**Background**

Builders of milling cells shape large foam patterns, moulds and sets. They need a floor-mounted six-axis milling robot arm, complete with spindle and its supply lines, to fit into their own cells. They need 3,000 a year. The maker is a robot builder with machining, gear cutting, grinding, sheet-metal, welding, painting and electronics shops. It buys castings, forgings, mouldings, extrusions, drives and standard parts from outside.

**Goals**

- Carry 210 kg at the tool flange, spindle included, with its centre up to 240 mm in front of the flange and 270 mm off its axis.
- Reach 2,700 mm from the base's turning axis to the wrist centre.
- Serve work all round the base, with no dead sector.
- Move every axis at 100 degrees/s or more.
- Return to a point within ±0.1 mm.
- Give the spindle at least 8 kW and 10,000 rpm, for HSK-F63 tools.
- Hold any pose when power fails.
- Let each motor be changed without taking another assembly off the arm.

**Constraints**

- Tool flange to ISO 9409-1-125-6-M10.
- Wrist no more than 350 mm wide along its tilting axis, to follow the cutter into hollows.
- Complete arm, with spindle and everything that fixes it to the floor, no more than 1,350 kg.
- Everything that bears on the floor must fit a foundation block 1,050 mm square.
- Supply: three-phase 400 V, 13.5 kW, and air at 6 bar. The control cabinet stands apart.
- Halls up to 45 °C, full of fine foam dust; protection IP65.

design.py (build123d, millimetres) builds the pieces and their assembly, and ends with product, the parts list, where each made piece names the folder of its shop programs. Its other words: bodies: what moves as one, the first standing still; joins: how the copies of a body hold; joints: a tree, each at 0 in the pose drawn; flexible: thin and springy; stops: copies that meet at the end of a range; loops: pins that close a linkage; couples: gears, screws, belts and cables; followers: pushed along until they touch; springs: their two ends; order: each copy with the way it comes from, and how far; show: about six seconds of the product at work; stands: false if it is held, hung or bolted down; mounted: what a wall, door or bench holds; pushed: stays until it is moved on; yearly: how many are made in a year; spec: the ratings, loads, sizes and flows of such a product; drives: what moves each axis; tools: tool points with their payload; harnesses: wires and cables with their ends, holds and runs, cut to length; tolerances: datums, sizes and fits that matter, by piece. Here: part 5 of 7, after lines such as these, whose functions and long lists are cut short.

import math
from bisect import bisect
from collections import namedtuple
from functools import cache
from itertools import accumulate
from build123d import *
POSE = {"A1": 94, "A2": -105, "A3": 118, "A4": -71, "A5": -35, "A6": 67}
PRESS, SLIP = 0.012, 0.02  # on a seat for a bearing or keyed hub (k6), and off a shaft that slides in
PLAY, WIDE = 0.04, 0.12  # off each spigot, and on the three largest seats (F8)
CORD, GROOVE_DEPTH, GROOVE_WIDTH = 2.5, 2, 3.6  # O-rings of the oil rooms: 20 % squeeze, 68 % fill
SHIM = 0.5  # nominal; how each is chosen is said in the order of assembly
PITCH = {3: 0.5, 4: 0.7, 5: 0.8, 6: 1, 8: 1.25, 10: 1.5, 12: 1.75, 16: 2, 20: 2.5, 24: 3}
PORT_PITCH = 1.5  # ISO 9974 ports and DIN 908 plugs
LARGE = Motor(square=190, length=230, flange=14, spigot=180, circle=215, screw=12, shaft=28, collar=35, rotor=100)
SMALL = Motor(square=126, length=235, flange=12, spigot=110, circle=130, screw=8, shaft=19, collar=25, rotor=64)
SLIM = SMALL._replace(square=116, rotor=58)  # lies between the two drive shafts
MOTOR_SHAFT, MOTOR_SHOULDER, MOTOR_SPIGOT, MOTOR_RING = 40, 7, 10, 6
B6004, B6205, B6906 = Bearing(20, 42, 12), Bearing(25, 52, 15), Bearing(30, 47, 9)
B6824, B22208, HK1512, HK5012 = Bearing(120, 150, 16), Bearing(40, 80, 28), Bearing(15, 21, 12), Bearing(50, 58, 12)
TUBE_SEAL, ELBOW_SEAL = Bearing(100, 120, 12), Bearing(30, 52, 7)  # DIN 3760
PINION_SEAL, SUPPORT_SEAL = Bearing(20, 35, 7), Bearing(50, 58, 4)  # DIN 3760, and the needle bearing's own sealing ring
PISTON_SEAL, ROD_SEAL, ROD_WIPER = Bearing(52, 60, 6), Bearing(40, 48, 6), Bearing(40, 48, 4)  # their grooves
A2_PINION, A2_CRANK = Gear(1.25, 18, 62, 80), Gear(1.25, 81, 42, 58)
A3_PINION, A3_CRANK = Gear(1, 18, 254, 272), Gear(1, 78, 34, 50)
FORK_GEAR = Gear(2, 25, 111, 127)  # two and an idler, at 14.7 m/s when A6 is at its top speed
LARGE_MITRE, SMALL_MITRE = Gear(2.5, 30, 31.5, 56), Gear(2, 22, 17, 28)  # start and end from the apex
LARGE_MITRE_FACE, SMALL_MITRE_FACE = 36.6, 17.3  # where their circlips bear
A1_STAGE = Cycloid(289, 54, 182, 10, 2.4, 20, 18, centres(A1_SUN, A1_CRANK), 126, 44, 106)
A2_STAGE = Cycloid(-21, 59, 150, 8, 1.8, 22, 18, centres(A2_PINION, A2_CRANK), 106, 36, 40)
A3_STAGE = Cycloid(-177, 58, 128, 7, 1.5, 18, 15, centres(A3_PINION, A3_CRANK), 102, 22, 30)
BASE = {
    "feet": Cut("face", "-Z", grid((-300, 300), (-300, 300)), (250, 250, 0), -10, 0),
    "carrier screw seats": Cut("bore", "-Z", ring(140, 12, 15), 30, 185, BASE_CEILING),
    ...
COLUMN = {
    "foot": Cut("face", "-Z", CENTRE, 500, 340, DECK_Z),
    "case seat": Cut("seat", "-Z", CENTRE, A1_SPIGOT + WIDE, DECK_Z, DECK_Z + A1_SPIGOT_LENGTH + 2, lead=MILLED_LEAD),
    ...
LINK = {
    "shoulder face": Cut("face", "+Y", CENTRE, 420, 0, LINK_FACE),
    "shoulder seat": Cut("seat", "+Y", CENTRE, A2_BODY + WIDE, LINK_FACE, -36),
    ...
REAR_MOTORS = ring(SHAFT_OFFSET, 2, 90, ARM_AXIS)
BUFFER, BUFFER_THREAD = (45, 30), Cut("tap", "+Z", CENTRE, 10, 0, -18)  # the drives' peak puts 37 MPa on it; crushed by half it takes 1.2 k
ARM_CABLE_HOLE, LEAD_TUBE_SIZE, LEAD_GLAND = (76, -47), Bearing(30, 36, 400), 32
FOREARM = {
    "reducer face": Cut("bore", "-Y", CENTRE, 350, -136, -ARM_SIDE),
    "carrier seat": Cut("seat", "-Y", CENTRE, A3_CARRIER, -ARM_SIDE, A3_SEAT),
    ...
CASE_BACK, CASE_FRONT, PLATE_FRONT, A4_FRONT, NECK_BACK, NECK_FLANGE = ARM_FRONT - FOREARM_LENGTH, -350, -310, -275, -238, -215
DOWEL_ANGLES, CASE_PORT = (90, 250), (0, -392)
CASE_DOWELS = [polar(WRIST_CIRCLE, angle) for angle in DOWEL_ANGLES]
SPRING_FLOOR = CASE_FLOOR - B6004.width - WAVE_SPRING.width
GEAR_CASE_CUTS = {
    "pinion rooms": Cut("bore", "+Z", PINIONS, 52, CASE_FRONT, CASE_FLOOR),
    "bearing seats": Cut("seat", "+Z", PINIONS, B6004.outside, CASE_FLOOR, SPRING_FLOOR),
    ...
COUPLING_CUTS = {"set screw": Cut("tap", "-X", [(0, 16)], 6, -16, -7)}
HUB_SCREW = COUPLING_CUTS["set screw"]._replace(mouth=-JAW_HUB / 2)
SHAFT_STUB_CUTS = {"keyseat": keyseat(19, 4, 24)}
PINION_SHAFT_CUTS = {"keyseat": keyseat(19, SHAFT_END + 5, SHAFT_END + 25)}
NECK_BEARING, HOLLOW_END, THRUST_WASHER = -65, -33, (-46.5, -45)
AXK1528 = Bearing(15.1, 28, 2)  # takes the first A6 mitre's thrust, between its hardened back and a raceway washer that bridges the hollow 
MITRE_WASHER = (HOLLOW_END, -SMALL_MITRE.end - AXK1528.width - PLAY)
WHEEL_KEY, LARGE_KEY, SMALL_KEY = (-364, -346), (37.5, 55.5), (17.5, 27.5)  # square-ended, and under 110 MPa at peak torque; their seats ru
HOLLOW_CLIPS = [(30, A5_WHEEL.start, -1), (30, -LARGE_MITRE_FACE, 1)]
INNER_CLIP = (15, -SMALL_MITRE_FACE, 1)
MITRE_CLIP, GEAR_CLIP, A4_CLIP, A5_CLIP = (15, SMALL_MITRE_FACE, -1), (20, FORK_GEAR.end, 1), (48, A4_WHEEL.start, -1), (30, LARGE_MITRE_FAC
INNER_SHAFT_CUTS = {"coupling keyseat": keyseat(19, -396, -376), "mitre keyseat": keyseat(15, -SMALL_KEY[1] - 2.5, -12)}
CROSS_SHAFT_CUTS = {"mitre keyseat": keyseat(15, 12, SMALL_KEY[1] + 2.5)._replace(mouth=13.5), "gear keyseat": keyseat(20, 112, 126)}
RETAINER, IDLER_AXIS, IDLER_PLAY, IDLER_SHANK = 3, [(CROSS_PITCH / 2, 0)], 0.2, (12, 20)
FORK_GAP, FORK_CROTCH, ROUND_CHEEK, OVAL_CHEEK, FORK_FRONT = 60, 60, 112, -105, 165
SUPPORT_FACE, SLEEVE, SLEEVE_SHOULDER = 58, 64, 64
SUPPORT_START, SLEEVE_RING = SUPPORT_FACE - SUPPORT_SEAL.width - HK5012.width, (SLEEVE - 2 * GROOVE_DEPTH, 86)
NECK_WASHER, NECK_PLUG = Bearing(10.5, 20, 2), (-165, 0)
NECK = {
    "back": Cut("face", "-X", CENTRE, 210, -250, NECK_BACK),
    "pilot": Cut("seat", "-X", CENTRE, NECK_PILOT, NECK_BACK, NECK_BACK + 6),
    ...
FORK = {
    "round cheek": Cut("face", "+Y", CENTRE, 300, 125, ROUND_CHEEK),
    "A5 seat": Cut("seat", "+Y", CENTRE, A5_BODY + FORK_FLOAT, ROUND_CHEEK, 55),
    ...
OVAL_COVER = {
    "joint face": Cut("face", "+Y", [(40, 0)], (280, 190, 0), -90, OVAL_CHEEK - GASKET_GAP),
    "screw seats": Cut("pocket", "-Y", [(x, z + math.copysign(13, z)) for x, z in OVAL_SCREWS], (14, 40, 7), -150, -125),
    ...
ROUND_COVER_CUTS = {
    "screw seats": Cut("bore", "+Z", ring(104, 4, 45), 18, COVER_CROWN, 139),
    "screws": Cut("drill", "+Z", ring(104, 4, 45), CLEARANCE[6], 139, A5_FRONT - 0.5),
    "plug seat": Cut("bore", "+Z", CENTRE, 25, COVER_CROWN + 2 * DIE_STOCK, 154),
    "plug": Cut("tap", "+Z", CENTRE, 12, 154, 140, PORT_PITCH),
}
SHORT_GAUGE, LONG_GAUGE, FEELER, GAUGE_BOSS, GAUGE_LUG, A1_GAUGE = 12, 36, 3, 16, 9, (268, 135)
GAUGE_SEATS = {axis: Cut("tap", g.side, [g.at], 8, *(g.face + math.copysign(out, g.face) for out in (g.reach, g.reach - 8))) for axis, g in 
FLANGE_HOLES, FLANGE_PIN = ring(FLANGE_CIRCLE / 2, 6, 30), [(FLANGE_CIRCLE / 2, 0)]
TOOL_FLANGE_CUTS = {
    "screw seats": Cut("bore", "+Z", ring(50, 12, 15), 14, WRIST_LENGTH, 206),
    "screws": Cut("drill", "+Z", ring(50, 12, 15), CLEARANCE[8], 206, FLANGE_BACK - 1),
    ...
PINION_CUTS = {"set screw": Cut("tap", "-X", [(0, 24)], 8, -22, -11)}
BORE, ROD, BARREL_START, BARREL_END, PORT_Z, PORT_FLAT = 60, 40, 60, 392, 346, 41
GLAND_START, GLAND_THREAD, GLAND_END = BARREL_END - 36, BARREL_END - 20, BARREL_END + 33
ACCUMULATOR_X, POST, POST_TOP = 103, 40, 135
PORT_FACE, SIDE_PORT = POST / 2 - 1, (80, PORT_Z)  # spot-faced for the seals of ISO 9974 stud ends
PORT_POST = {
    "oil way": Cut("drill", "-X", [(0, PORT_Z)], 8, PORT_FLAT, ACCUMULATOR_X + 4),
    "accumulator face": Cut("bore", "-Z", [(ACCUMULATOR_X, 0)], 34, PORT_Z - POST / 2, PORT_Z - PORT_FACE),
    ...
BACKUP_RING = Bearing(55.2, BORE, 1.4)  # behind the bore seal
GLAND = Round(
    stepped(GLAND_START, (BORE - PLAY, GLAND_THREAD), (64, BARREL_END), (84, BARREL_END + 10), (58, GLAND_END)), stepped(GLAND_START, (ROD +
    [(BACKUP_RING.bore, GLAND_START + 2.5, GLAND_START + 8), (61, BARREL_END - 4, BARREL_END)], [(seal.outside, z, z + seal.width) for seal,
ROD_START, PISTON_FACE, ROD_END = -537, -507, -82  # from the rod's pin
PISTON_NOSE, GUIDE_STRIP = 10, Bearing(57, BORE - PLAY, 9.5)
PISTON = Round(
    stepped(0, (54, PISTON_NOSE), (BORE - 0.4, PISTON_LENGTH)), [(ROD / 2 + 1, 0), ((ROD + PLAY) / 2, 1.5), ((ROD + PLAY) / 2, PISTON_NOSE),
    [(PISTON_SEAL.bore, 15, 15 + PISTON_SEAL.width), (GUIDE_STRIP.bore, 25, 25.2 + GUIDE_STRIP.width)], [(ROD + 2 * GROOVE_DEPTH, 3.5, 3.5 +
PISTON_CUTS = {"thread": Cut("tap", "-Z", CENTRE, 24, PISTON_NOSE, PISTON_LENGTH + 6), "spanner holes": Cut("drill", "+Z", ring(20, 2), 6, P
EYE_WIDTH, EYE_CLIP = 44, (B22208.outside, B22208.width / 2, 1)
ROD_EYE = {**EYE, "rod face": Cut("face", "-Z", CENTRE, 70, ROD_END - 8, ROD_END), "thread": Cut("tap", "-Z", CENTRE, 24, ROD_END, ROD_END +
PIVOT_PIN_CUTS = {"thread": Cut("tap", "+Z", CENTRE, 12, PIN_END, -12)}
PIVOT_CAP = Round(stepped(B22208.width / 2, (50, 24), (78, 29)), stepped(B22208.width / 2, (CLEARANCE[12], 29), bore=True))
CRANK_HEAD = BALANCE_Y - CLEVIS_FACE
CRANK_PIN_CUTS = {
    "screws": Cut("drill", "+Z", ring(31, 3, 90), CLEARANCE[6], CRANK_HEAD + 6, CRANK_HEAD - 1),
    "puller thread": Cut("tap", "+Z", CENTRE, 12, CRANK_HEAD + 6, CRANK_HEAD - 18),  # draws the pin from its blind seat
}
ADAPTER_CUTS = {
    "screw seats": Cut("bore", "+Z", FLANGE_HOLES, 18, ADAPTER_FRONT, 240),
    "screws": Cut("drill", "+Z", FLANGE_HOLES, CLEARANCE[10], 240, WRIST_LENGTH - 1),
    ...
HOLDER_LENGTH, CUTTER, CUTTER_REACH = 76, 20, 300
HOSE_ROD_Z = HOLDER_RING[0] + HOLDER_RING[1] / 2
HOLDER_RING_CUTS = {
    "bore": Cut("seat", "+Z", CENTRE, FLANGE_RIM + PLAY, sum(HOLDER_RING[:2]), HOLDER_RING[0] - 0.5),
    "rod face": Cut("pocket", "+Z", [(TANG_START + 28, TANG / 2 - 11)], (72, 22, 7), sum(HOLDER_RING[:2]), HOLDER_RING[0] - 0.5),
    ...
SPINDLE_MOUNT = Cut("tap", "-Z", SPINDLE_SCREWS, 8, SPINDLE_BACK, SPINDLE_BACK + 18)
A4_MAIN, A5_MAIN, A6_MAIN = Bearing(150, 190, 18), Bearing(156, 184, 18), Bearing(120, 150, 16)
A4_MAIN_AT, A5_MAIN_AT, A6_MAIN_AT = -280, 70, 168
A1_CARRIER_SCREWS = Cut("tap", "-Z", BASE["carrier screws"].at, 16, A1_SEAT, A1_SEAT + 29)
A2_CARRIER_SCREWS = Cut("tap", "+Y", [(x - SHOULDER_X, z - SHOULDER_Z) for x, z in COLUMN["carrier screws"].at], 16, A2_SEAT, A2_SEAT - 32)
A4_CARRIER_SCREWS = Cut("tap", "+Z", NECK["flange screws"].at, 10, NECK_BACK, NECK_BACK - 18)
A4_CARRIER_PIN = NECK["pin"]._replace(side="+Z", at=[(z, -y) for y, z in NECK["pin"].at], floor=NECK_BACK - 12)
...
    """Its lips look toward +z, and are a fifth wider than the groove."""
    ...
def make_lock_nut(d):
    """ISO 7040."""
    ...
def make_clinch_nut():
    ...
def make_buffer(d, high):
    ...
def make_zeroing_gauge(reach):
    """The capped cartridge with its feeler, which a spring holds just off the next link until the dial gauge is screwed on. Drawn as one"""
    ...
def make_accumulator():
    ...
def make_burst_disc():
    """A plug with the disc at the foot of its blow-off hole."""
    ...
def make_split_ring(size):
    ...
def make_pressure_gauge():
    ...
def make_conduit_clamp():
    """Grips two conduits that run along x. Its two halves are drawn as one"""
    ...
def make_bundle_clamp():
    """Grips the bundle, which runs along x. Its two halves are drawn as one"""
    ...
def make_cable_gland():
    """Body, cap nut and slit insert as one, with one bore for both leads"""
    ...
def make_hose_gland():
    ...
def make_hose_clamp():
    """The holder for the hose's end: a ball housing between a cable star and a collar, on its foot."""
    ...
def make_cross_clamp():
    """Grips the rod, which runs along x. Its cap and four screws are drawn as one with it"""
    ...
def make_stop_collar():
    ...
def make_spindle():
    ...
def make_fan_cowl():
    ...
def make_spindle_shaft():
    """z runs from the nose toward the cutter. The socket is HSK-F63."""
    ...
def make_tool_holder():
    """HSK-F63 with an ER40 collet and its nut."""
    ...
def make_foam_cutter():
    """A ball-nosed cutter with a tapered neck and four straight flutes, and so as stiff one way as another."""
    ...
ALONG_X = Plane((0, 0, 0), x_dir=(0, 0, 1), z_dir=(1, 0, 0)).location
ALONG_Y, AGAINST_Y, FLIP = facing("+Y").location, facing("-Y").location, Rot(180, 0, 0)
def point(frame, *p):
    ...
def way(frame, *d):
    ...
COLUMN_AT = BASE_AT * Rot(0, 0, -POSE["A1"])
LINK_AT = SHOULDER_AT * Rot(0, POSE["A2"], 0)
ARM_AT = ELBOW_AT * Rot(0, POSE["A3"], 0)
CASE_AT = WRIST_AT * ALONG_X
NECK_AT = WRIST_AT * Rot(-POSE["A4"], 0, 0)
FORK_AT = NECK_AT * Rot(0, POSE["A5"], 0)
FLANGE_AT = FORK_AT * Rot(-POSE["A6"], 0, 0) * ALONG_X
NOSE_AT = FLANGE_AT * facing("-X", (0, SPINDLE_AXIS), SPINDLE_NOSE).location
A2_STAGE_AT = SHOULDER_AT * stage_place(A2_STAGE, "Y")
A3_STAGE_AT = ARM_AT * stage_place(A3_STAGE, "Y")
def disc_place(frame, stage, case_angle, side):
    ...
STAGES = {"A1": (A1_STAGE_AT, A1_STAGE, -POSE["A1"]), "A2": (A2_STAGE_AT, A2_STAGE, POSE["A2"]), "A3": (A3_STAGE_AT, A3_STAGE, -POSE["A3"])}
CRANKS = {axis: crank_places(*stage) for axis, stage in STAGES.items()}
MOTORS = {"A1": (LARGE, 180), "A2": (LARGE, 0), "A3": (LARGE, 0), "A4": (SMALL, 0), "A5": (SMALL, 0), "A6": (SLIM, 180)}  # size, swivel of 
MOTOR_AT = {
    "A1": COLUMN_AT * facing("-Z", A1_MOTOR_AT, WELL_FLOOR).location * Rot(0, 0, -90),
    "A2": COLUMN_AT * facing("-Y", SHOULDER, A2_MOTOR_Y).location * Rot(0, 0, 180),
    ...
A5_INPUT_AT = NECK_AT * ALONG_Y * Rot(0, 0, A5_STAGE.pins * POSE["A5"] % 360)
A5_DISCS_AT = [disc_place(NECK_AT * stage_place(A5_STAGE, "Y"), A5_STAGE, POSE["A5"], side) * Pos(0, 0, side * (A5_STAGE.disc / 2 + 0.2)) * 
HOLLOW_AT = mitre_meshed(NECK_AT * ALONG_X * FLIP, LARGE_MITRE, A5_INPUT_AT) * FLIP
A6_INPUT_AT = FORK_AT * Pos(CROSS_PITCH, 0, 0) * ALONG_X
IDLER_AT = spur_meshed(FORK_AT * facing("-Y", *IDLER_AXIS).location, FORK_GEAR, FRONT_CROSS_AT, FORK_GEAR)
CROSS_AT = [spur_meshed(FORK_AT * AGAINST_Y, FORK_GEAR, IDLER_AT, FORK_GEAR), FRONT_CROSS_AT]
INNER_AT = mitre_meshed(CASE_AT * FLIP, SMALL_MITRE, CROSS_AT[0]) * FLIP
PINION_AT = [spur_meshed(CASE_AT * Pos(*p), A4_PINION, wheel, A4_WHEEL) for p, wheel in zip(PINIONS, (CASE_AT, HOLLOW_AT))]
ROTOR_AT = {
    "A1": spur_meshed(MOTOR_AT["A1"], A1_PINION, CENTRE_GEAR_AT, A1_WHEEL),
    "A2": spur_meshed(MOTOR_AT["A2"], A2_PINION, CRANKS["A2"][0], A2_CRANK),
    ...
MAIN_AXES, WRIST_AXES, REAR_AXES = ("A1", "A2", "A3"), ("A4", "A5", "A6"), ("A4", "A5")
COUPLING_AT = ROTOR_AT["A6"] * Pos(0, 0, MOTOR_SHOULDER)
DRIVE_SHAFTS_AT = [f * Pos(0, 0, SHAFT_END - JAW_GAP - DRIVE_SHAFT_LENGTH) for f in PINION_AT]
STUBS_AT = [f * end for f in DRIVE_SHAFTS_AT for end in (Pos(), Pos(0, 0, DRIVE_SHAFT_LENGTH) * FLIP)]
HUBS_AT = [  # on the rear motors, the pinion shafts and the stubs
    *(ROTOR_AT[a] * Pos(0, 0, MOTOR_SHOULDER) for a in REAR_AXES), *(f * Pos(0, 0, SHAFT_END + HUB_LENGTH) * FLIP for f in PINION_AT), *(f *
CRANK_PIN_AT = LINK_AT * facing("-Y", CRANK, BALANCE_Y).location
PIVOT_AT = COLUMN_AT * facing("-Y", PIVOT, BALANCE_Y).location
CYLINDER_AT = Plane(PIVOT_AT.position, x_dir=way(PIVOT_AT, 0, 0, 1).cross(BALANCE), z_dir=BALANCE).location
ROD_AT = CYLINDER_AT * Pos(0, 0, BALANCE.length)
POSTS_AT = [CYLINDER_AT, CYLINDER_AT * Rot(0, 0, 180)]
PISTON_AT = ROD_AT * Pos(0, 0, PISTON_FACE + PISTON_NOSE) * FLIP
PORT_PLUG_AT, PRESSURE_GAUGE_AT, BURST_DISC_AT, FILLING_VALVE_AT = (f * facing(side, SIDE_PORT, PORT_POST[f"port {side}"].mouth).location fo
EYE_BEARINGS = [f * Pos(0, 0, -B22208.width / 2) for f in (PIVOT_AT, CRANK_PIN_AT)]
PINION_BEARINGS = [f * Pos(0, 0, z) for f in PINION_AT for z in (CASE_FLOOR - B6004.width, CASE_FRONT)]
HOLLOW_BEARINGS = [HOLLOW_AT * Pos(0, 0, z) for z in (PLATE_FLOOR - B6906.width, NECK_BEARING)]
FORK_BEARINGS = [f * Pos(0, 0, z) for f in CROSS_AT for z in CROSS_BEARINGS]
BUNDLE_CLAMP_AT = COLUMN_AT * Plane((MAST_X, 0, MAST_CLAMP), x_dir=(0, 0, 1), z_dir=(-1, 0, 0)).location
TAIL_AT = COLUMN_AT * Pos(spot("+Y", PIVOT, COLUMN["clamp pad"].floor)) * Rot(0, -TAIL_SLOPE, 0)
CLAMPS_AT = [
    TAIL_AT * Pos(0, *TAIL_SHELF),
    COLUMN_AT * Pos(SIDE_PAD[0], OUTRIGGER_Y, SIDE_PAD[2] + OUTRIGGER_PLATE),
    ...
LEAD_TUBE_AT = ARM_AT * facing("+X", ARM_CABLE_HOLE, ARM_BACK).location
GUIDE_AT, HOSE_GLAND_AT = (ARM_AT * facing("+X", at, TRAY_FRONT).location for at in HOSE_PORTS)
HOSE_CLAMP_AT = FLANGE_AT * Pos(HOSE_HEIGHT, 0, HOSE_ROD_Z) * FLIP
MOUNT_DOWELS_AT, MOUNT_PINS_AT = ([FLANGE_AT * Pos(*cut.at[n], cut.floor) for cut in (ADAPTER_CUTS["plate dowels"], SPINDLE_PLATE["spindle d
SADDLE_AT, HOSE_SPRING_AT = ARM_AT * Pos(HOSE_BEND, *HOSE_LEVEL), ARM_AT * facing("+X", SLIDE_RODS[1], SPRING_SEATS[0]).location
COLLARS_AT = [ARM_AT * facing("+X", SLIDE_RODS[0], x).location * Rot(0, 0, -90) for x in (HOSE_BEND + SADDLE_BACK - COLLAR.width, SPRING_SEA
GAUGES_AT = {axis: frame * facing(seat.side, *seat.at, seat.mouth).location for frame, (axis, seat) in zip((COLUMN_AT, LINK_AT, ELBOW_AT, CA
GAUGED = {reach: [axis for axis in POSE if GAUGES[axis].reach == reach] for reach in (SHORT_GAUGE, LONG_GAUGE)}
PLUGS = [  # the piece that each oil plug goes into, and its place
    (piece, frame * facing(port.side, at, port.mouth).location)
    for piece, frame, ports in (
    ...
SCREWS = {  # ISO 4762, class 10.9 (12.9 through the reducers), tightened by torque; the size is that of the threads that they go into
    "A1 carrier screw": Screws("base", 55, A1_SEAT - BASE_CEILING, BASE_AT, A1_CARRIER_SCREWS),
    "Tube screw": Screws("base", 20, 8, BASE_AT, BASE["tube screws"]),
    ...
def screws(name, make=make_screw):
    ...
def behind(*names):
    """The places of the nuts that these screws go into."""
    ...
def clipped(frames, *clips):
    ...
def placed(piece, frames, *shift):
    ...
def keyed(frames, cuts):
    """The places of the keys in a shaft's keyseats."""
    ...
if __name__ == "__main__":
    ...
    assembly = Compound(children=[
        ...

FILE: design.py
        disc_place(*STAGES["A1"], -1) * make_lobed_disc(A1_STAGE, -1),  # A1 second disc-1
        *placed(make_main_bearing(A2_STAGE), [A2_STAGE_AT, A2_STAGE_AT * FLIP]),  # A2 main bearing
        *placed(make_crankshaft(A2_STAGE, A2_CRANK), CRANKS["A2"]),  # A2 crankshaft
        disc_place(*STAGES["A2"], 1) * make_lobed_disc(A2_STAGE, 1),  # A2 first disc-1
        disc_place(*STAGES["A2"], -1) * make_lobed_disc(A2_STAGE, -1),  # A2 second disc-1
        *placed(make_main_bearing(A3_STAGE), [A3_STAGE_AT, A3_STAGE_AT * FLIP]),  # A3 main bearing
        *placed(make_crankshaft(A3_STAGE, A3_CRANK), CRANKS["A3"]),  # A3 crankshaft
        disc_place(*STAGES["A3"], 1) * make_lobed_disc(A3_STAGE, 1),  # A3 first disc-1
        disc_place(*STAGES["A3"], -1) * make_lobed_disc(A3_STAGE, -1),  # A3 second disc-1
        MOTOR_AT["A1"] * make_motor_housing(*MOTORS["A1"]),  # A1 motor-1
        *placed(make_motor_housing(*MOTORS["A2"]), [MOTOR_AT["A2"], MOTOR_AT["A3"]]),  # Arm motor
        *placed(make_motor_housing(*MOTORS["A4"]), [MOTOR_AT["A4"], MOTOR_AT["A5"]]),  # Wrist motor
        MOTOR_AT["A6"] * make_motor_housing(*MOTORS["A6"]),  # A6 motor-1
        *placed(make_stator(LARGE), [MOTOR_AT[a] for a in MAIN_AXES]),  # Large stator
        *placed(make_rotor(LARGE), [ROTOR_AT[a] for a in MAIN_AXES]),  # Large rotor
        *placed(make_brake(LARGE), [MOTOR_AT[a] for a in MAIN_AXES]),  # Large brake
        *placed(make_resolver(LARGE), [MOTOR_AT[a] for a in MAIN_AXES]),  # Large resolver
        *placed(make_o_ring(LARGE.spigot - 2 * GROOVE_DEPTH, CORD), [MOTOR_AT[a] for a in MAIN_AXES], 0, 0, MOTOR_RING),  # Large motor O-ring
        *placed(make_stator(SMALL), [MOTOR_AT[a] for a in REAR_AXES]),  # Small stator
        MOTOR_AT["A6"] * make_stator(SLIM),  # A6 stator-1
        *placed(make_rotor(SMALL), [ROTOR_AT[a] for a in REAR_AXES]),  # Small rotor
        ROTOR_AT["A6"] * make_rotor(SLIM),  # A6 rotor-1
        *placed(make_brake(SMALL), [MOTOR_AT[a] for a in REAR_AXES]),  # Small brake
        MOTOR_AT["A6"] * make_brake(SLIM),  # A6 brake-1
        *placed(make_resolver(SMALL), [MOTOR_AT[a] for a in REAR_AXES]),  # Small resolver
        MOTOR_AT["A6"] * make_resolver(SLIM),  # A6 resolver-1
        *placed(make_o_ring(SMALL.spigot - 2 * GROOVE_DEPTH, CORD), [MOTOR_AT[a] for a in WRIST_AXES], 0, 0, MOTOR_RING),  # Small motor O-ring
        ROTOR_AT["A1"] * make_a1_pinion(),  # A1 pinion-1
        ROTOR_AT["A2"] * make_a2_pinion(),  # A2 pinion-1
        ROTOR_AT["A3"] * make_a3_pinion(),  # A3 pinion-1
        *placed(make_socket_plug(0, 0, 8, 8, 4), [ROTOR_AT[a] * facing("-X", *PINION_CUTS["set screw"].at, -LARGE.shaft / 2 - 8).location for a in MAIN_AXES]),  # Pinion set screw
        LINK_AT * make_link_arm(),  # Link arm-1
        *placed(make_buffer(*BUFFER), [LINK_AT * s.location for s in shoulder_buffer_seats()] + [ARM_AT * s.location for s in elbow_buffer_seats()]),  # Stop buffer
        ARM_AT * make_forearm(),  # Forearm-1
        ARM_AT * facing("-Y", level=FOREARM["seal seat"].floor).location * make_lip_seal(ELBOW_SEAL),  # Elbow seal-1
        COUPLING_AT * make_coupling(),  # Coupling-1
        *placed(make_jaw_hub(), HUBS_AT),  # Jaw hub
        *placed(make_spider(), HUBS_AT[4:]),  # Coupling spider
        *placed(make_socket_plug(0, 0, 6, 6, 3), [f * facing("-X", *COUPLING_CUTS["set screw"].at, -SMALL.shaft / 2 - 6).location for f in (*HUBS_AT, COUPLING_AT)]),  # Set screw
        *placed(make_drive_shaft(), DRIVE_SHAFTS_AT),  # Drive shaft
        *placed(make_shaft_stub(), STUBS_AT),  # Shaft stub
        *placed(make_shaft_guide(), [CASE_AT, CASE_AT * Rot(0, 0, 180)]),  # Shaft guide
        *placed(make_shaft_rest(), [ARM_AT * facing("+X", p).location for p in REAR_MOTORS]),  # Shaft rest
        *placed(make_key(19, 20), keyed(STUBS_AT, SHAFT_STUB_CUTS.values())),  # Shaft key
        *placed(make_key(19, 20), keyed(PINION_AT, PINION_SHAFT_CUTS.values()) + keyed([INNER_AT], [INNER_SHAFT_CUTS["coupling keyseat"]])),  # Shaft key
        CASE_AT * make_gear_case(),  # Gear case-1
        CASE_AT * make_bearing_plate(),  # Bearing plate-1
        CASE_AT * Pos(*CASE_DOWELS[0], GEAR_CASE_CUTS["dowels"].floor) * make_dowel(8, 24),  # Case dowel-1
        CASE_AT * Pos(*CASE_DOWELS[1], GEAR_CASE_CUTS["dowels"].floor) * Rot(0, 0, sum(DOWEL_ANGLES) / 2) * make_diamond_pin(8, 24),  # Diamond pin-1
        PINION_AT[0] * make_a4_pinion_shaft(),  # A4 pinion shaft-1
        PINION_AT[1] * make_a5_pinion_shaft(),  # A5 pinion shaft-1
        PINION_AT[0] * make_pinion_spacer(),  # Pinion spacer-1
        *placed(make_inner_ring(B6004), PINION_BEARINGS),  # Pinion bearing inner
        *placed(make_outer_ring(B6004), PINION_BEARINGS),  # Pinion bearing outer
        *placed(make_wave_spring(), PINION_AT, 0, 0, SPRING_FLOOR),  # Wave spring
        *placed(make_lip_seal(PINION_SEAL._replace(bore=PINION_SEAL.bore - SLIP)), PINION_AT, 0, 0, GEAR_CASE_CUTS["seal seats"].floor),  # Pinion seal
        CASE_AT * make_a4_wheel(),  # A4 wheel-1
        HOLLOW_AT * make_a5_wheel(),  # A5 wheel-1
        CASE_AT * make_a4_case(),  # A4 reducer case-1
        CASE_AT * make_ring(*A4_MAIN[:2], A4_MAIN_AT, A4_MAIN_AT + A4_MAIN.width),  # A4 main bearing-1
        NECK_AT * ALONG_X * make_a4_carrier(),  # A4 reducer carrier-1
        CASE_AT * make_a4_input(),  # A4 reducer input-1
        NECK_AT * make_wrist_neck(),  # Wrist neck-1
        NECK_AT * ALONG_X * Pos(*A4_CARRIER_PIN.at[0], A4_CARRIER_PIN.floor + 24) * Rot(0, 0, 45) * FLIP * make_diamond_pin(8, 24),  # Diamond pin-2
        *placed(make_ring(*NECK_WASHER[:2], 0, NECK_WASHER.width), [NECK_AT * ALONG_X * Pos(*p, NECK_FLANGE) for p in A4_CARRIER_SCREWS.at]),  # Neck washer
        HOLLOW_AT * make_hollow_shaft(),  # Hollow shaft-1
        *placed(make_square_key(30, *LARGE_KEY), [HOLLOW_AT * Pos(0, 0, WHEEL_KEY[0] - LARGE_KEY[0]), HOLLOW_AT * FLIP]),  # Hollow shaft key
        *placed(make_inner_ring(B6906), HOLLOW_BEARINGS),  # Hollow shaft bearing inner
        *placed(make_outer_ring(B6906), HOLLOW_BEARINGS),  # Hollow shaft bearing outer
        *placed(make_ring(HK1512.bore + PLAY, HK1512.outside, -HK1512.width, 0), [HOLLOW_AT * Pos(0, 0, HOLLOW_END), IDLER_AT * Pos(0, 0, FORK_GEAR.end - 2)]),  # Needle bearing
        HOLLOW_AT * make_ring(15.1, 20.9, *THRUST_WASHER),  # Thrust washer-1
        HOLLOW_BEARINGS[0] * make_ring(40, B6906.outside - 0.1, -SHIM, 0),  # Hollow shaft shim-1
        INNER_AT * make_inner_shaft(),  # Inner shaft-1
        *placed(make_mitre_gear(LARGE_MITRE, 30, 40, LARGE_MITRE_FACE), [HOLLOW_AT * FLIP, A5_INPUT_AT]),  # Large mitre gear
        *placed(make_mitre_gear(SMALL_MITRE, 15, 28, SMALL_MITRE_FACE), [INNER_AT * FLIP, *CROSS_AT, A6_INPUT_AT]),  # Small mitre gear
        *placed(make_square_key(15, *SMALL_KEY), [INNER_AT * FLIP, *CROSS_AT]),  # Mitre key
        HOLLOW_AT * make_ring(*AXK1528[:2], *MITRE_WASHER),  # Mitre washer-1
        INNER_AT * make_ring(*AXK1528[:2], -SMALL_MITRE.end - AXK1528.width, -SMALL_MITRE.end),  # Thrust bearing-1
        *placed(make_mitre_shim(), [A5_INPUT_AT * Pos(0, 0, z) for z in (LARGE_MITRE.end, LARGE_MITRE_FACE - SHIM)]),  # Mitre shim
        *clipped([INNER_AT], INNER_CLIP),  # Small mitre circlip
        *clipped([*CROSS_AT, A6_INPUT_AT], MITRE_CLIP),  # Small mitre circlip
        *clipped([HOLLOW_AT], *HOLLOW_CLIPS),  # A5 circlip
        *clipped([A5_INPUT_AT], A5_CLIP),  # A5 circlip
        *clipped([CASE_AT], A4_CLIP),  # A4 circlip
        *clipped(CROSS_AT, GEAR_CLIP),  # Fork gear circlip
        NECK_AT * AGAINST_Y * make_ring(HK5012.bore + PLAY, HK5012.outside, SUPPORT_START, SUPPORT_START + HK5012.width),  # Support bearing-1
        NECK_AT * facing("+Y", level=-SUPPORT_FACE).location * make_lip_seal(SUPPORT_SEAL),  # Support seal-1
        FORK_AT * AGAINST_Y * make_support_sleeve(),  # Support sleeve-1
        FORK_AT * AGAINST_Y * round_ring(*SLEEVE_RING),  # Sleeve O-ring-1
        FORK_AT * make_wrist_fork(),  # Wrist fork-1
        FORK_AT * make_a5_case(),  # A5 reducer case-1
        FORK_AT * ALONG_Y * make_ring(*A5_MAIN[:2], A5_MAIN_AT, A5_MAIN_AT + A5_MAIN.width),  # A5 main bearing-1
        NECK_AT * make_a5_carrier(),  # A5 reducer carrier-1
        *placed(make_a5_disc(), A5_DISCS_AT),  # A5 disc
        A5_INPUT_AT * make_a5_input(),  # A5 reducer input-1
        *placed(make_spring_dowel(10, 24), [NECK_AT * facing("-Y", p, A5_CARRIER_PINS.floor).location for p in A5_CARRIER_PINS.at]),  # Carrier dowel
        FORK_AT * ALONG_Y * make_round_cover(),  # Round cover-1
        *placed(make_cross_shaft(), CROSS_AT),  # Cross shaft
        *placed(make_inner_ring(B6205), FORK_BEARINGS),  # Cross shaft bearing inner
        *placed(make_outer_ring(B6205), FORK_BEARINGS),  # Cross shaft bearing outer
        *placed(make_ring(42, B6205.outside - 0.1, -SHIM, 0), CROSS_AT, 0, 0, -OVAL_CHEEK),  # Cross shaft shim
        FORK_AT * make_bearing_retainer(),  # Bearing retainer-1
        *placed(make_key(20, 14), keyed(CROSS_AT, [CROSS_SHAFT_CUTS["gear keyseat"]])),  # Gear key
        *placed(make_fork_gear(), CROSS_AT),  # Fork gear
        IDLER_AT * make_idler_gear(),  # Idler gear-1
        FORK_AT * facing("-Y", *IDLER_AXIS).location * make_idler_pin(),  # Idler pin-1
        FORK_AT * make_cover_gasket(),  # Cover gasket-1
        FORK_AT * make_oval_cover(),  # Oval cover-1
        *placed(make_socket_plug(20, 4, 12, 10, 6), [frame for _, frame in PLUGS]),  # Oil plug
        FORK_AT * ALONG_X * make_a6_case(),  # A6 reducer case-1
        FORK_AT * ALONG_X * make_ring(*A6_MAIN[:2], A6_MAIN_AT, A6_MAIN_AT + A6_MAIN.width),  # A6 main bearing-1
        FLANGE_AT * make_a6_carrier(),  # A6 reducer carrier-1
        A6_INPUT_AT * make_a6_input(),  # A6 reducer input-1
        FLANGE_AT * make_tool_flange(),  # Tool flange-1
        *placed(make_zeroing_gauge(SHORT_GAUGE), [GAUGES_AT[a] for a in GAUGED[SHORT_GAUGE]]),  # Zeroing gauge
        *placed(make_zeroing_gauge(LONG_GAUGE), [GAUGES_AT[a] for a in GAUGED[LONG_GAUGE]]),  # Long zeroing gauge
        PIVOT_AT * make_pivot_pin(),  # Pivot pin-1
        PIVOT_AT * make_pivot_cap(),  # Pivot cap-1
        PIVOT_AT * Pos(0, 0, PIVOT_CAP.outside[-1][1]) * make_screw(12, 35),  # Pivot screw-1
        CRANK_PIN_AT * make_crank_pin(),  # Crank pin-1
        *placed(make_screw(6, 16), [CRANK_PIN_AT * Pos(*p, CRANK_HEAD + 6) for p in CRANK_PIN_CUTS["screws"].at]),  # Crank pin screw
        *placed(make_inner_ring(B22208), EYE_BEARINGS),  # Eye bearing inner
        *placed(make_outer_ring(B22208), EYE_BEARINGS),  # Eye bearing outer
        *clipped([PIVOT_AT, CRANK_PIN_AT], EYE_CLIP),  # Eye circlip
        *placed(make_eye_spacer(), [CRANK_PIN_AT, CRANK_PIN_AT * FLIP]),  # Eye spacer
        CYLINDER_AT * make_cylinder_eye(),  # Cylinder eye-1
        CYLINDER_AT * make_cylinder_barrel(),  # Cylinder barrel-1
        *placed(make_port_post(), POSTS_AT),  # Port post
        *placed(make_accumulator(), [f * Pos(ACCUMULATOR_X, 0, PORT_Z - PORT_FACE) * FLIP for f in POSTS_AT]),  # Accumulator
        PRESSURE_GAUGE_AT * make_pressure_gauge(),  # Pressure gauge-1
        FILLING_VALVE_AT * make_hex_part(19, 24, 12, 11),  # Filling valve-1
        BURST_DISC_AT * make_burst_disc(),  # Burst disc-1
        PORT_PLUG_AT * make_socket_plug(17, 5, 12, 11, 6),  # Port plug-1
        CYLINDER_AT * make_rod_gland(),  # Rod gland-1
        PISTON_AT * make_piston(),  # Piston-1
        ROD_AT * make_piston_rod(),  # Piston rod-1
        ROD_AT * make_rod_eye(),  # Rod eye-1
        CYLINDER_AT * Pos(0, 0, GLAND.grooves[0][1] + 2) * make_o_ring(55, 3),  # Bore seal-1
        CYLINDER_AT * Pos(0, 0, GLAND.grooves[0][2] - BACKUP_RING.width) * make_split_ring(BACKUP_RING),  # Back-up ring-1
        PISTON_AT * Pos(0, 0, PISTON.grooves[0][2]) * FLIP * make_cup_seal(PISTON_SEAL),  # Piston seal-1
        PISTON_AT * Pos(0, 0, PISTON.grooves[1][1]) * make_split_ring(GUIDE_STRIP),  # Guide strip-1
        PISTON_AT * round_ring(ROD, PISTON.inner_grooves[0][1] + GROOVE_WIDTH / 2),  # Piston O-ring-1
        CYLINDER_AT * Pos(0, 0, GLAND.inner_grooves[0][2]) * FLIP * make_cup_seal(ROD_SEAL),  # Rod seal-1

        CYLINDER_AT * Pos(0, 0, GLAND.inner_grooves[1][1]) * make_cup_seal(ROD_WIPER),  # Rod wiper-1
        COLUMN_AT * make_cable_mast(),  # Cable mast-1
        COLUMN_AT * make_outrigger(),  # Outrigger-1
        TAIL_AT * make_tail_bracket(),  # Tail bracket-1
        *placed(make_conduit_clamp(), CLAMPS_AT),  # Conduit clamp
        *placed(make_lock_nut(8), behind("Arm clamp screw", "Outrigger clamp screw", "Tail clamp screw")),  # Clamp nut
        BUNDLE_CLAMP_AT * make_bundle_clamp(),  # Bundle clamp-1
        *placed(make_lock_nut(6), behind("Mast clamp screw")),  # Mast nut
        *placed(make_clinch_nut(), behind("Guide screw", "Hood screw")),  # Clinch nut
        LEAD_TUBE_AT * make_lead_tube(),  # Lead tube-1
        LEAD_TUBE_AT * FLIP * make_cable_gland(),  # Cable gland-1
        ARM_AT * make_hose_tray(),  # Hose tray-1
        ARM_AT * make_hose_hood(),  # Hose hood-1
        GUIDE_AT * make_hose_guide(),  # Hose guide-1
        HOSE_GLAND_AT * make_hose_gland(),  # Hose gland-1
        *placed(make_slide_rod(), [ARM_AT * Pos(0, *p) for p in SLIDE_RODS]),  # Slide rod
        *placed(make_stop_collar(), COLLARS_AT),  # Stop collar
        *placed(make_socket_plug(0, 0, 6, 6, 3), [f * facing("-X", *COLLAR_SCREW.at, -COLLAR.bore / 2 - 6).location for f in COLLARS_AT]),  # Set screw
        SADDLE_AT * make_hose_saddle(),  # Hose saddle-1
        HOSE_SPRING_AT * make_hose_spring(),  # Hose spring-1
        CASE_AT * make_guard_ring(),  # Guard ring-1
        FLANGE_AT * Pos(*FLANGE_PIN[0], TOOL_FLANGE_CUTS["pin"].floor) * make_dowel(10, 20),  # Flange dowel-1
        FLANGE_AT * make_spindle_adapter(),  # Spindle adapter-1
        FLANGE_AT * make_holder_ring(),  # Holder ring-1
        FLANGE_AT * facing("+X", (0, HOSE_ROD_Z)).location * make_hose_rod(),  # Hose rod-1
        HOSE_CLAMP_AT * make_hose_clamp(),  # Hose clamp-1
        HOSE_CLAMP_AT * make_cross_clamp(),  # Cross clamp-1
        FLANGE_AT * make_spindle_plate(),  # Spindle plate-1
        *placed(make_dowel(8, 24), MOUNT_DOWELS_AT),  # Mount dowel
        MOUNT_PINS_AT[0] * make_diamond_pin(8, 24),  # Diamond pin-3
        MOUNT_PINS_AT[1] * make_diamond_pin(8, 24),  # Diamond pin-4
        FLANGE_AT * make_spindle(),  # Spindle motor-1
        FLANGE_AT * make_fan_cowl(),  # Fan cowl-1
        NOSE_AT * make_spindle_shaft(),  # Spindle shaft-1
        NOSE_AT * make_tool_holder(),  # Tool holder-1
        NOSE_AT * Pos(0, 0, HOLDER_LENGTH) * make_foam_cutter(),  # Foam cutter-1
        *screws("A1 carrier screw"),  # A1 carrier screw
        *screws("Tube screw"),  # Tube screw
        *screws("Pan screw"),  # Pan screw
        *screws("Stop cover screw"),  # Stop cover screw
        *screws("Box screw"),  # Box screw
        *screws("Earth screw"),  # Earth screw
        *screws("Panel earth screw"),  # Panel earth screw
        *screws("Panel screw"),  # Panel screw
        *screws("Entry screw"),  # Entry screw
        *screws("Socket screw"),  # Socket screw
        *screws("Board screw"),  # Board screw
        *screws("A1 long screw"),  # A1 long screw
        *screws("A1 short screw"),  # A1 short screw
        *screws("A1 motor screw"),  # A1 motor screw
        *screws("A2 motor screw"),  # A2 motor screw
        *screws("A2 carrier screw"),  # A2 carrier screw
        *screws("Mast screw"),  # Mast screw
        *screws("Outrigger screw"),  # Outrigger screw
        *screws("Mast clamp screw"),  # Mast clamp screw
        *screws("Tail bracket screw"),  # Tail bracket screw
        *screws("Tail clamp screw"),  # Tail clamp screw
        *screws("Outrigger clamp screw"),  # Outrigger clamp screw
        *screws("A2 case screw"),  # A2 case screw
        *screws("A3 case screw"),  # A3 case screw
        *screws("Link clamp screw"),  # Link clamp screw
        *screws("A3 carrier screw"),  # A3 carrier screw
        *screws("A3 motor screw"),  # A3 motor screw
        *screws("Rear motor screw"),  # Rear motor screw
        *screws("A6 motor screw"),  # A6 motor screw
        *screws("Shaft guide screw"),  # Shaft guide screw
        *screws("Wrist screw"),  # Wrist screw
        *screws("Gear case screw"),  # Gear case screw
        *screws("Tray screw", make_button_screw),  # Tray screw
        *screws("Hood screw"),  # Hood screw
        *screws("Guide screw"),  # Guide screw
        *screws("Rear rod screw"),  # Rear rod screw
        *screws("Front rod screw"),  # Front rod screw
        *screws("Arm clamp screw"),  # Arm clamp screw
        *screws("Neck screw"),  # Neck screw
        *screws("A5 carrier screw"),  # A5 carrier screw
        *screws("A5 case screw"),  # A5 case screw
        *screws("Round cover screw"),  # Round cover screw
        *screws("Oval cover screw"),  # Oval cover screw
        *screws("Retainer screw"),  # Retainer screw
        *screws("A6 case screw"),  # A6 case screw
        *screws("Flange screw"),  # Flange screw
        *screws("Adapter screw"),  # Adapter screw
        *screws("Plate screw"),  # Plate screw
        *screws("Spindle screw"),  # Spindle screw
        *screws("Holder screw"),  # Holder screw
        *screws("Rod screw"),  # Rod screw
        *screws("Hose clamp screw"),  # Hose clamp screw
    ])


# ================================================================ the product
def each(name, *numbers):
    """Copies of a piece by number; of a screw, all."""
    return [f"{name}-{n}" for n in numbers or range(1, len(SCREWS[name].holes.at) + 1)]


def upto(name, count):
    return each(name, *range(1, count + 1))


def one(*names):
    return [f"{name}-1" for name in names]


def xyz(vector):
    return [round(v, 5) for v in vector]


def at(frame, *p):
    return xyz(point(frame, *p))


def toward(frame, side):
    return xyz(way(frame, *SIDES[side]))


def tapped(*cuts, frame=Location()):
    return [{"male": False, "d": c.size, "pitch": pitch_of(c), "from": at(frame, spot(c.side, p, c.mouth)), "to": at(frame, spot(c.side, p, c.floor))} for c in cuts if c.kind == "tap" for p in c.at]


def thread(d, start, end, pitch=None, male=True):
    return [{"male": male, "d": d, "pitch": pitch or PITCH[d], "from": [0, 0, start], "to": [0, 0, end]}]


def buffer_threads(seats):
    return [t for seat in seats for t in tapped(BUFFER_THREAD, frame=seat.location)]


ORANGE, BLACK, PLATE_GREY, BRIGHT, DARK = "#e8620f paint", "#232326 paint", "#a3a396 paint", "steel", "blackened steel"
IRON, CAST_ALLOY, ALLOY, MILD = "ductile iron", "aluminium A356", "aluminium 6061-T6", "mild steel S235"
GEAR_STEEL, SHAFT_STEEL, TOUGH_STEEL, WELD_STEEL = "case-hardening steel 16MnCr5", "steel C45", "alloy steel 42CrMo4", "structural steel S355"
MADE = {  # material, finish, threads
    "Floor plate": (MILD, PLATE_GREY, tapped(*FLOOR_PLATE_CUTS.values())),
    "Base": (IRON, BLACK, tapped(*BASE.values())),
    "Cable tube": (ALLOY, "black anodised aluminium", []),
    "Cable pan": ("aluminium 5052-H32", "#060607 paint", []),
    "Trailing stop": (SHAFT_STEEL, DARK, []),
    "Stop cover": (MILD, BLACK, []),
    "Connector box": (MILD, BLACK, []),
    "Box side": (MILD, BLACK, []),
    "Socket panel": (MILD, BLACK, tapped(*PANEL_CUTS.values())),
    "Panel gasket": ("foam", "black rubber", []),
    "Resolver board": ("FR4", "green", []),
    "Column": (IRON, ORANGE, tapped(*COLUMN.values())),
    "A1 pinion": (GEAR_STEEL, BRIGHT, tapped(*PINION_CUTS.values())),
    "A2 pinion": (GEAR_STEEL, BRIGHT, tapped(*PINION_CUTS.values())),
    "A3 pinion": (GEAR_STEEL, BRIGHT, tapped(*PINION_CUTS.values())),
    "Link arm": (IRON, ORANGE, tapped(*LINK.values())),
    "Forearm": (CAST_ALLOY, ORANGE, tapped(*FOREARM.values()) + buffer_threads(elbow_buffer_seats())),
    "Coupling": (SHAFT_STEEL, DARK, tapped(*COUPLING_CUTS.values())),
    "Drive shaft": (WELD_STEEL, DARK, []),
    "Shaft stub": (WELD_STEEL, DARK, []),
    "Shaft guide": ("PA6", "grey plastic", []),
    "Shaft rest": (ALLOY, "aluminium", []),
    "Lead tube": (ALLOY, "aluminium", thread(LEAD_GLAND, 0, 12, PORT_PITCH, male=False)),
    "Gear case": (CAST_ALLOY, ORANGE, tapped(*GEAR_CASE_CUTS.values())),
    "Bearing plate": (CAST_ALLOY, ORANGE, []),
    "A4 pinion shaft": (GEAR_STEEL, BRIGHT, []),
    "A5 pinion shaft": (GEAR_STEEL, BRIGHT, []),
    "Pinion spacer": (SHAFT_STEEL, BRIGHT, []),
    "A4 wheel": (GEAR_STEEL, BRIGHT, []),
    "A5 wheel": (GEAR_STEEL, BRIGHT, []),
    "Wrist neck": (CAST_ALLOY, ORANGE, tapped(*NECK.values())),
    "Hollow shaft": (TOUGH_STEEL, BRIGHT, []),
    "Inner shaft": (SHAFT_STEEL, BRIGHT, []),
    "Wrist fork": (CAST_ALLOY, ORANGE, tapped(*FORK.values())),
    "Round cover": (CAST_ALLOY, ORANGE, tapped(*ROUND_COVER_CUTS.values())),
    "Cross shaft": (TOUGH_STEEL, BRIGHT, []),
    "Support sleeve": (GEAR_STEEL, BRIGHT, []),
    "Bearing retainer": (MILD, DARK, []),
    "Fork gear": (GEAR_STEEL, BRIGHT, []),
    "Idler gear": (GEAR_STEEL, BRIGHT, []),
    "Idler pin": (GEAR_STEEL, BRIGHT, []),
    "Cover gasket": ("rubber NBR", "black rubber", []),
    "Oval cover": (CAST_ALLOY, ORANGE, tapped(*OVAL_COVER.values())),
    "Tool flange": (TOUGH_STEEL, DARK, tapped(*TOOL_FLANGE_CUTS.values())),
    "Pivot pin": (TOUGH_STEEL, DARK, tapped(*PIVOT_PIN_CUTS.values())),
    "Pivot cap": (SHAFT_STEEL, DARK, []),
    "Crank pin": (TOUGH_STEEL, DARK, tapped(*CRANK_PIN_CUTS.values())),
    "Eye spacer": (SHAFT_STEEL, DARK, []),
    "Cylinder eye": ("cast steel", BLACK, []),
    "Cylinder barrel": (WELD_STEEL, BLACK, thread(64, BARREL_END, GLAND_THREAD, 2, male=False)),
    "Port post": (WELD_STEEL, BLACK, tapped(*PORT_POST.values())),
    "Rod gland": (IRON, DARK, thread(64, GLAND_THREAD, BARREL_END - 4, 2)),
    "Piston": (IRON, "cast iron", tapped(*PISTON_CUTS.values())),
    "Piston rod": (SHAFT_STEEL, "chrome", thread(24, ROD_START + 1, PISTON_FACE - 5) + thread(24, ROD_END + 25, ROD_END + 5)),
    "Rod eye": ("cast steel", BLACK, tapped(*ROD_EYE.values())),
    "Cable mast": (MILD, BLACK, []),
    "Outrigger": (MILD, BLACK, []),
    "Tail bracket": (MILD, BLACK, []),
    "Hose tray": (MILD, BLACK, []),
    "Hose hood": ("aluminium 5052-H32", BLACK, []),
    "Hose guide": ("acetal (POM)", "black plastic", []),
    "Hose saddle": ("acetal (POM)", "black plastic", []),
    "Slide rod": (SHAFT_STEEL, "zinc steel", tapped(*SLIDE_ROD_CUTS.values())),
    "Hose spring": ("spring steel", DARK, []),
    "Guard ring": ("rubber NBR", "black rubber", []),
    "Spindle adapter": (ALLOY, "aluminium", tapped(*ADAPTER_CUTS.values())),
    "Holder ring": (ALLOY, "aluminium", tapped(*HOLDER_RING_CUTS.values())),
    "Hose rod": (SHAFT_STEEL, "zinc steel", []),
    "Spindle plate": (ALLOY, "aluminium", []),
}
LARGE_MOTOR = "AC servo motor 5.5 kW, 27 N m and 17 A at standstill, 96 V per 1000 rpm, 8 poles, 3.4 mH, up to 5500 rpm with field weakening, flange 190, with resolver and 24 V holding brake 60 N m"
SMALL_MOTOR = "AC servo motor 3 kW, 10 N m and 8.6 A at standstill, 70 V per 1000 rpm, 8 poles, 4 mH, up to 7000 rpm with field weakening, flange 126, with resolver and 24 V holding brake 22 N m"
SLIM_MOTOR = "AC servo motor 2.4 kW, 8 N m and 6.9 A at standstill, 70 V per 1000 rpm, 8 poles, 5 mH, up to 7000 rpm with field weakening, flange 116, with resolver and 24 V holding brake 16 N m"
REDUCER = {
    "A1": "hollow cycloidal reducer 7000 N m, 46.3:1, with centre gear and angular-contact main bearings",
    "A2": "cycloidal reducer 7000 N m, 265.5:1, with angular-contact main bearings",
    "A3": "cycloidal reducer 5000 N m, 251.3:1, with angular-contact main bearings",
    "A4": "hollow cycloidal reducer 1600 N m, 74:1, with crossed-roller bearing",
    "A5": "cycloidal reducer 1600 N m, 80:1, with crossed-roller bearing",
    "A6": "cycloidal reducer 900 N m, 154:1, with crossed-roller bearing",
}
SPINDLE = "milling spindle motor 9 kW 12000 rpm HSK-F63, fan cooled, with encoder"
PAINTED_OVER = ("A1 long screw", "A1 short screw", "Neck screw", "A5 case screw", "A6 case screw", "Round cover screw", "Oval cover screw")
BOUGHT = {  # what it is, finish, grams, threads
    "Floor anchor": ("socket-head floor anchor M20, class 10.9", PLATE_GREY, 120),
    "Foot washer": ("conical spring washer DIN 6796 24, drawn flat", DARK, 93),
    "Foot bolt": ("ISO4017 M24x60",),
    "Panel socket": ("heavy-duty bulkhead socket 24B with modular insert, 40 A power contacts, and a frame with leading PE contact, eight PE terminals and screen clamps", "#9a9da0 paint", 300),
    "Cable hood": ("heavy-duty side-entry hood 24B with insert, gland and two locking levers", "#9a9da0 paint", 420),
    "Standoff": ("STANDOFF M3x12",),
    "Panel standoff": ("STANDOFF M5x5",),
    "Cable entry": ("split cable entry frame, polyamide, with a rubber grommet and strain relief", "black plastic", 260, tapped(ENTRY_SCREWS)),
    "A1 reducer case": (REDUCER["A1"], ORANGE, 52000, tapped(GAUGE_SEATS["A1"], *OIL_PORTS["A1"]) + buffer_threads(a1_buffer_seats())),
    "A1 reducer carrier": (REDUCER["A1"], BRIGHT, 44000, tapped(A1_CARRIER_SCREWS)),
    "A1 centre gear": (REDUCER["A1"], BRIGHT, 8800),
    "A2 reducer case": (REDUCER["A2"], ORANGE, 33000, tapped(GAUGE_SEATS["A2"], *OIL_PORTS["A2"]) + buffer_threads(shoulder_buffer_seats())),
    "A2 reducer carrier": (REDUCER["A2"], BRIGHT, 33000, tapped(A2_CARRIER_SCREWS)),
    "A3 reducer case": (REDUCER["A3"], ORANGE, 13000, tapped(GAUGE_SEATS["A3"], *OIL_PORTS["A3"])),
    "A3 reducer carrier": (REDUCER["A3"], DARK, 21000),
    **{f"{a} main bearing": (REDUCER[a], BRIGHT, g) for a, g in zip(POSE, (2600, 2100, 1500, 1400, 1000, 750))},
    **{f"{a} crankshaft": (REDUCER[a], BRIGHT, g) for a, g in zip(MAIN_AXES, (1600, 1550, 1050))},
    **{f"{a} {which} disc": (REDUCER[a], BRIGHT, g) for a, g in zip(MAIN_AXES, (10000, 7800, 4700)) for which in ("first", "second")},
    "A4 reducer case": (REDUCER["A4"], ORANGE, 8000, tapped(GAUGE_SEATS["A4"])),
    "A4 reducer carrier": (REDUCER["A4"], BRIGHT, 7500, tapped(A4_CARRIER_SCREWS)),
    "A4 reducer input": (REDUCER["A4"], BRIGHT, 750),
    "A5 reducer case": (REDUCER["A5"], ORANGE, 5000, tapped(A5_COVER_SCREWS, GAUGE_SEATS["A5"])),
    "A5 reducer carrier": (REDUCER["A5"], BRIGHT, 7000),
    "A5 disc": (REDUCER["A5"], BRIGHT, 1450),
    "A5 reducer input": (REDUCER["A5"], BRIGHT, 1000),
    "A6 reducer case": (REDUCER["A6"], ORANGE, 4800, tapped(GAUGE_SEATS["A6"])),
    "A6 reducer carrier": (REDUCER["A6"], BRIGHT, 3800, tapped(A6_CARRIER_SCREWS)),
    "A6 reducer input": (REDUCER["A6"], BRIGHT, 280),
    **{name: (LARGE_MOTOR, "#18181a paint", 7000) for name in ("A1 motor", "Arm motor")},
    "Wrist motor": (SMALL_MOTOR, "#18181a paint", 2200),
    "A6 motor": (SLIM_MOTOR, "#18181a paint", 1900),
    **{f"Large {part}": (LARGE_MOTOR, finish, g) for part, finish, g in (("stator", "copper", 10500), ("rotor", BRIGHT, 6500), ("brake", DARK, 2800), ("resolver", "brass", 200))},
    **{f"Small {part}": (SMALL_MOTOR, finish, g) for part, finish, g in (("stator", "copper", 4200), ("rotor", BRIGHT, 2600), ("brake", DARK, 1100), ("resolver", "brass", 200))},
    **{f"A6 {part}": (SLIM_MOTOR, finish, g) for part, finish, g in (("stator", "copper", 3600), ("rotor", BRIGHT, 2300), ("brake", DARK, 950), ("resolver", "brass", 200))},
    "Large motor O-ring": ("ORING 176x2.5",),
    "Small motor O-ring": ("ORING 106x2.5",),
    "Bore seal": ("ORING 55x3",),
    "Piston O-ring": (f"ORING {ROD}x{CORD}",),
    **{f"{name} O-ring": (f"ORING {bore}x{CORD}",) for name, (bore, _) in (
        ("A1 case", A1_CASE_RING), ("Tube", TUBE_RING), ("A2 carrier", A2_FACE_RING), ("A3 carrier", A3_FACE_RING), ("Neck", A4_FACE_RING), ("Round cover", COVER_RING), ("A6 case", A6_CASE_RING),
        ("A5 carrier", A5_FACE_RING), ("Sleeve", SLEEVE_RING))},
    "Neck washer": ("ISO7089 M10", ORANGE),  # 300 HV
    "Thrust washer": ("hardened support washer DIN 988 SS 15x21x1.5", BRIGHT, 2),
    "Mitre washer": ("hardened and ground raceway washer 15x28, in steps of 0.05 about 3 thick", BRIGHT, 10),
    "Thrust bearing": ("needle thrust bearing AXK1528", BRIGHT, 4),
    "Mitre shim": ("keyed arbor shim 30x40x0.5", BRIGHT, 2),
    "Hollow shaft shim": ("shim ring 40x47x0.5", BRIGHT, 2),
    "Cross shaft shim": ("shim ring DIN 988 42x52x0.5", BRIGHT, 3),
    "Pinion set screw": ("ISO4026 M8x8",),
    "Stop buffer": ("stop buffer 45 x 30 of hard copolyester, 72 Shore D, with M10 stud, 1.2 kJ once", "white plastic", 80, thread(10, 0, -14)),
    "A1 buffer": ("aluminium crush buffer 50 x 50 with M10 stud, 2.5 kJ once in 28 mm, 115 kN at most", ORANGE, 115, thread(10, 0, -14)),
    "Set screw": ("ISO4026 M6x6",),
    "Jaw hub": ("hub of a backlash-free jaw coupling, size 19, bore 19 with keyway", "aluminium", 95, tapped(HUB_SCREW)),
    "Shaft key": ("parallel key DIN 6885 A 6x6x20", BRIGHT, 7),
    "Hollow shaft key": ("parallel key DIN 6885-3 B 8x5x18", BRIGHT, 5),
    "Mitre key": ("parallel key DIN 6885 B 5x5x10", BRIGHT, 2),
    "Gear key": ("parallel key DIN 6885 A 6x6x14", BRIGHT, 4),
    "Case dowel": ("ISO2338 8x24",),
    "Mount dowel": ("ISO2338 8x24",),
    "Carrier dowel": ("slotted spring pin ISO 8752 10x24, heavy duty, 35 kN in single shear", DARK, 9),
    "Cover dowel": ("hardened dowel pin ISO 8734 12x40", BRIGHT, 35),
    "Diamond pin": ("relieved locating pin 8x24, hardened", BRIGHT, 8),
    "Flange dowel": ("ISO2338 10x20",),
    **{f"Pinion bearing {part}": ("BEARING 6004",) for part in ("inner", "outer")},
    **{f"Cross shaft bearing {part}": ("BEARING 6205",) for part in ("inner", "outer")},
    **{f"Hollow shaft bearing {part}": ("deep groove ball bearing 6906, 30x47x9", BRIGHT, 24) for part in ("inner", "outer")},
    **{f"Eye bearing {part}": ("sealed spherical roller bearing BS2-2208-2RS, 40x80x28", BRIGHT, g) for part, g in (("inner", 170), ("outer", 400))},
    **{f"Centre gear bearing {part}": ("deep groove ball bearing 6824, 120x150x16", BRIGHT, g) for part, g in (("inner", 200), ("outer", 340))},
    "Needle bearing": ("drawn cup needle bearing HK1512", BRIGHT, 11),
    "Support bearing": ("drawn cup needle bearing HK5012", BRIGHT, 45),
    "Large mitre gear": ("hardened and ground mitre bevel gear, ISO grade 6, module 2.5, 30 teeth", BRIGHT, 290),
    "Small mitre gear": ("hardened and ground Zerol mitre bevel gear, ISO grade 6, module 2, 22 teeth, of a matched pair", BRIGHT, 80),
    "Oil plug": ("magnetic oil plug DIN 908 M12x1.5 with seal", ORANGE, 16, thread(12, 0, -10, PORT_PITCH)),
    "Zeroing gauge": ("zeroing gauge cartridge M8 with sprung feeler 12 and cap", "zinc steel", 14, thread(8, 0, -6)),
    "Long zeroing gauge": ("zeroing gauge cartridge M8 with sprung feeler 36 and cap", "zinc steel", 16, thread(8, 0, -6)),
    "Pivot screw": ("ISO4762 M12x35",),
    "Crank pin screw": ("ISO4762 M6x16",),
    "Accumulator": ("diaphragm accumulator 0.95 L, 330 bar, charged with nitrogen to 145 bar, stud end M20x1.5 with face seal", BLACK, 5200, thread(20, 0, -14, PORT_PITCH)),
    "Pressure gauge": ("pressure gauge 50 mm, 400 bar, stud end M12x1.5 with face seal", "stainless steel", 160, thread(12, 0, -11, PORT_PITCH)),
    "Filling valve": ("hydraulic filling and test coupling M12x1.5, 630 bar, with face seal", "zinc steel", 60, thread(12, 0, -11, PORT_PITCH)),
    "Burst disc": ("bursting disc plug M12x1.5, 330 bar, with face seal", "zinc steel", 40, thread(12, 0, -11, PORT_PITCH)),
    "Port plug": ("hydraulic screw plug M12x1.5, 400 bar, with face seal", "zinc steel", 16, thread(12, 0, -11, PORT_PITCH)),
    "Conduit clamp": ("twin conduit clamp NW36, polyamide", "black plastic", 260),
    "Bundle clamp": ("pipe clamp DIN 3015-1 size 5, 42 mm, thermoplastic elastomer", "black plastic", 70),
    "Cable gland": ("cable gland M32x1.5, polyamide, with a slit two-hole insert and strain relief", "black plastic", 30, thread(LEAD_GLAND, 0, -10, PORT_PITCH)),
    "Clamp nut": ("ISO7040 M8",),
    "Mast nut": ("ISO7040 M6",),
    "Clinch nut": ("CLINCH M5",),
    "Hose gland": ("flanged conduit holder NW48 with strain relief", "black plastic", 90),
    "Hose clamp": ("conduit end holder NW48, polyamide, with cable star and four M6 inserts", "black plastic", 650, tapped(CLAMP_FOOT_SCREWS)),
    "Cross clamp": ("flanged clamp for a 25 mm rod", "aluminium", 300),
    "Stop collar": ("shaft collar DIN 705 A 12", "zinc steel", 24, tapped(COLLAR_SCREW)),
    "Spindle motor": (SPINDLE, "aluminium", 21000, tapped(SPINDLE_MOUNT)),
    "Fan cowl": (SPINDLE, "black plastic", 600),
    "Spindle shaft": (SPINDLE, BRIGHT, 6000),
    "Tool holder": ("HSK-F63 collet chuck ER40 with collet and nut", BRIGHT, 1300),
    "Foam cutter": ("ball-nosed foam cutter 20 x 350, tapered from a 30 mm shank, balanced for 12000 rpm", BRIGHT, 1310),
    **{name: (f"ISO4762 M{s.holes.size}x{s.length}", *[ORANGE] * (name in PAINTED_OVER)) for name, s in SCREWS.items()},
    "Tray screw": ("ISO7380 M8x16",),  # the hose saddle passes over their heads
}
SEALS = {"Tube seal": TUBE_SEAL, "Elbow seal": ELBOW_SEAL, "Pinion seal": PINION_SEAL}
CUP_SEALS = {"Piston seal": PISTON_SEAL, "Rod seal": ROD_SEAL, "Rod wiper": ROD_WIPER}
CIRCLIPS = {"Small mitre circlip": (471, 15), "Fork gear circlip": (471, 20), "A5 circlip": (471, 30), "A4 circlip": (471, 48), "Eye circlip": (472, 80)}
HOUSINGS = dict(zip(POSE, ("A1 motor-1", "Arm motor-1", "Arm motor-2", "Wrist motor-1", "Wrist motor-2", "A6 motor-1")))
GAUGE_COPIES = {axis: f"{name}-{n}" for name, axes in zip(("Zeroing gauge", "Long zeroing gauge"), GAUGED.values()) for n, axis in enumerate(axes, 1)}
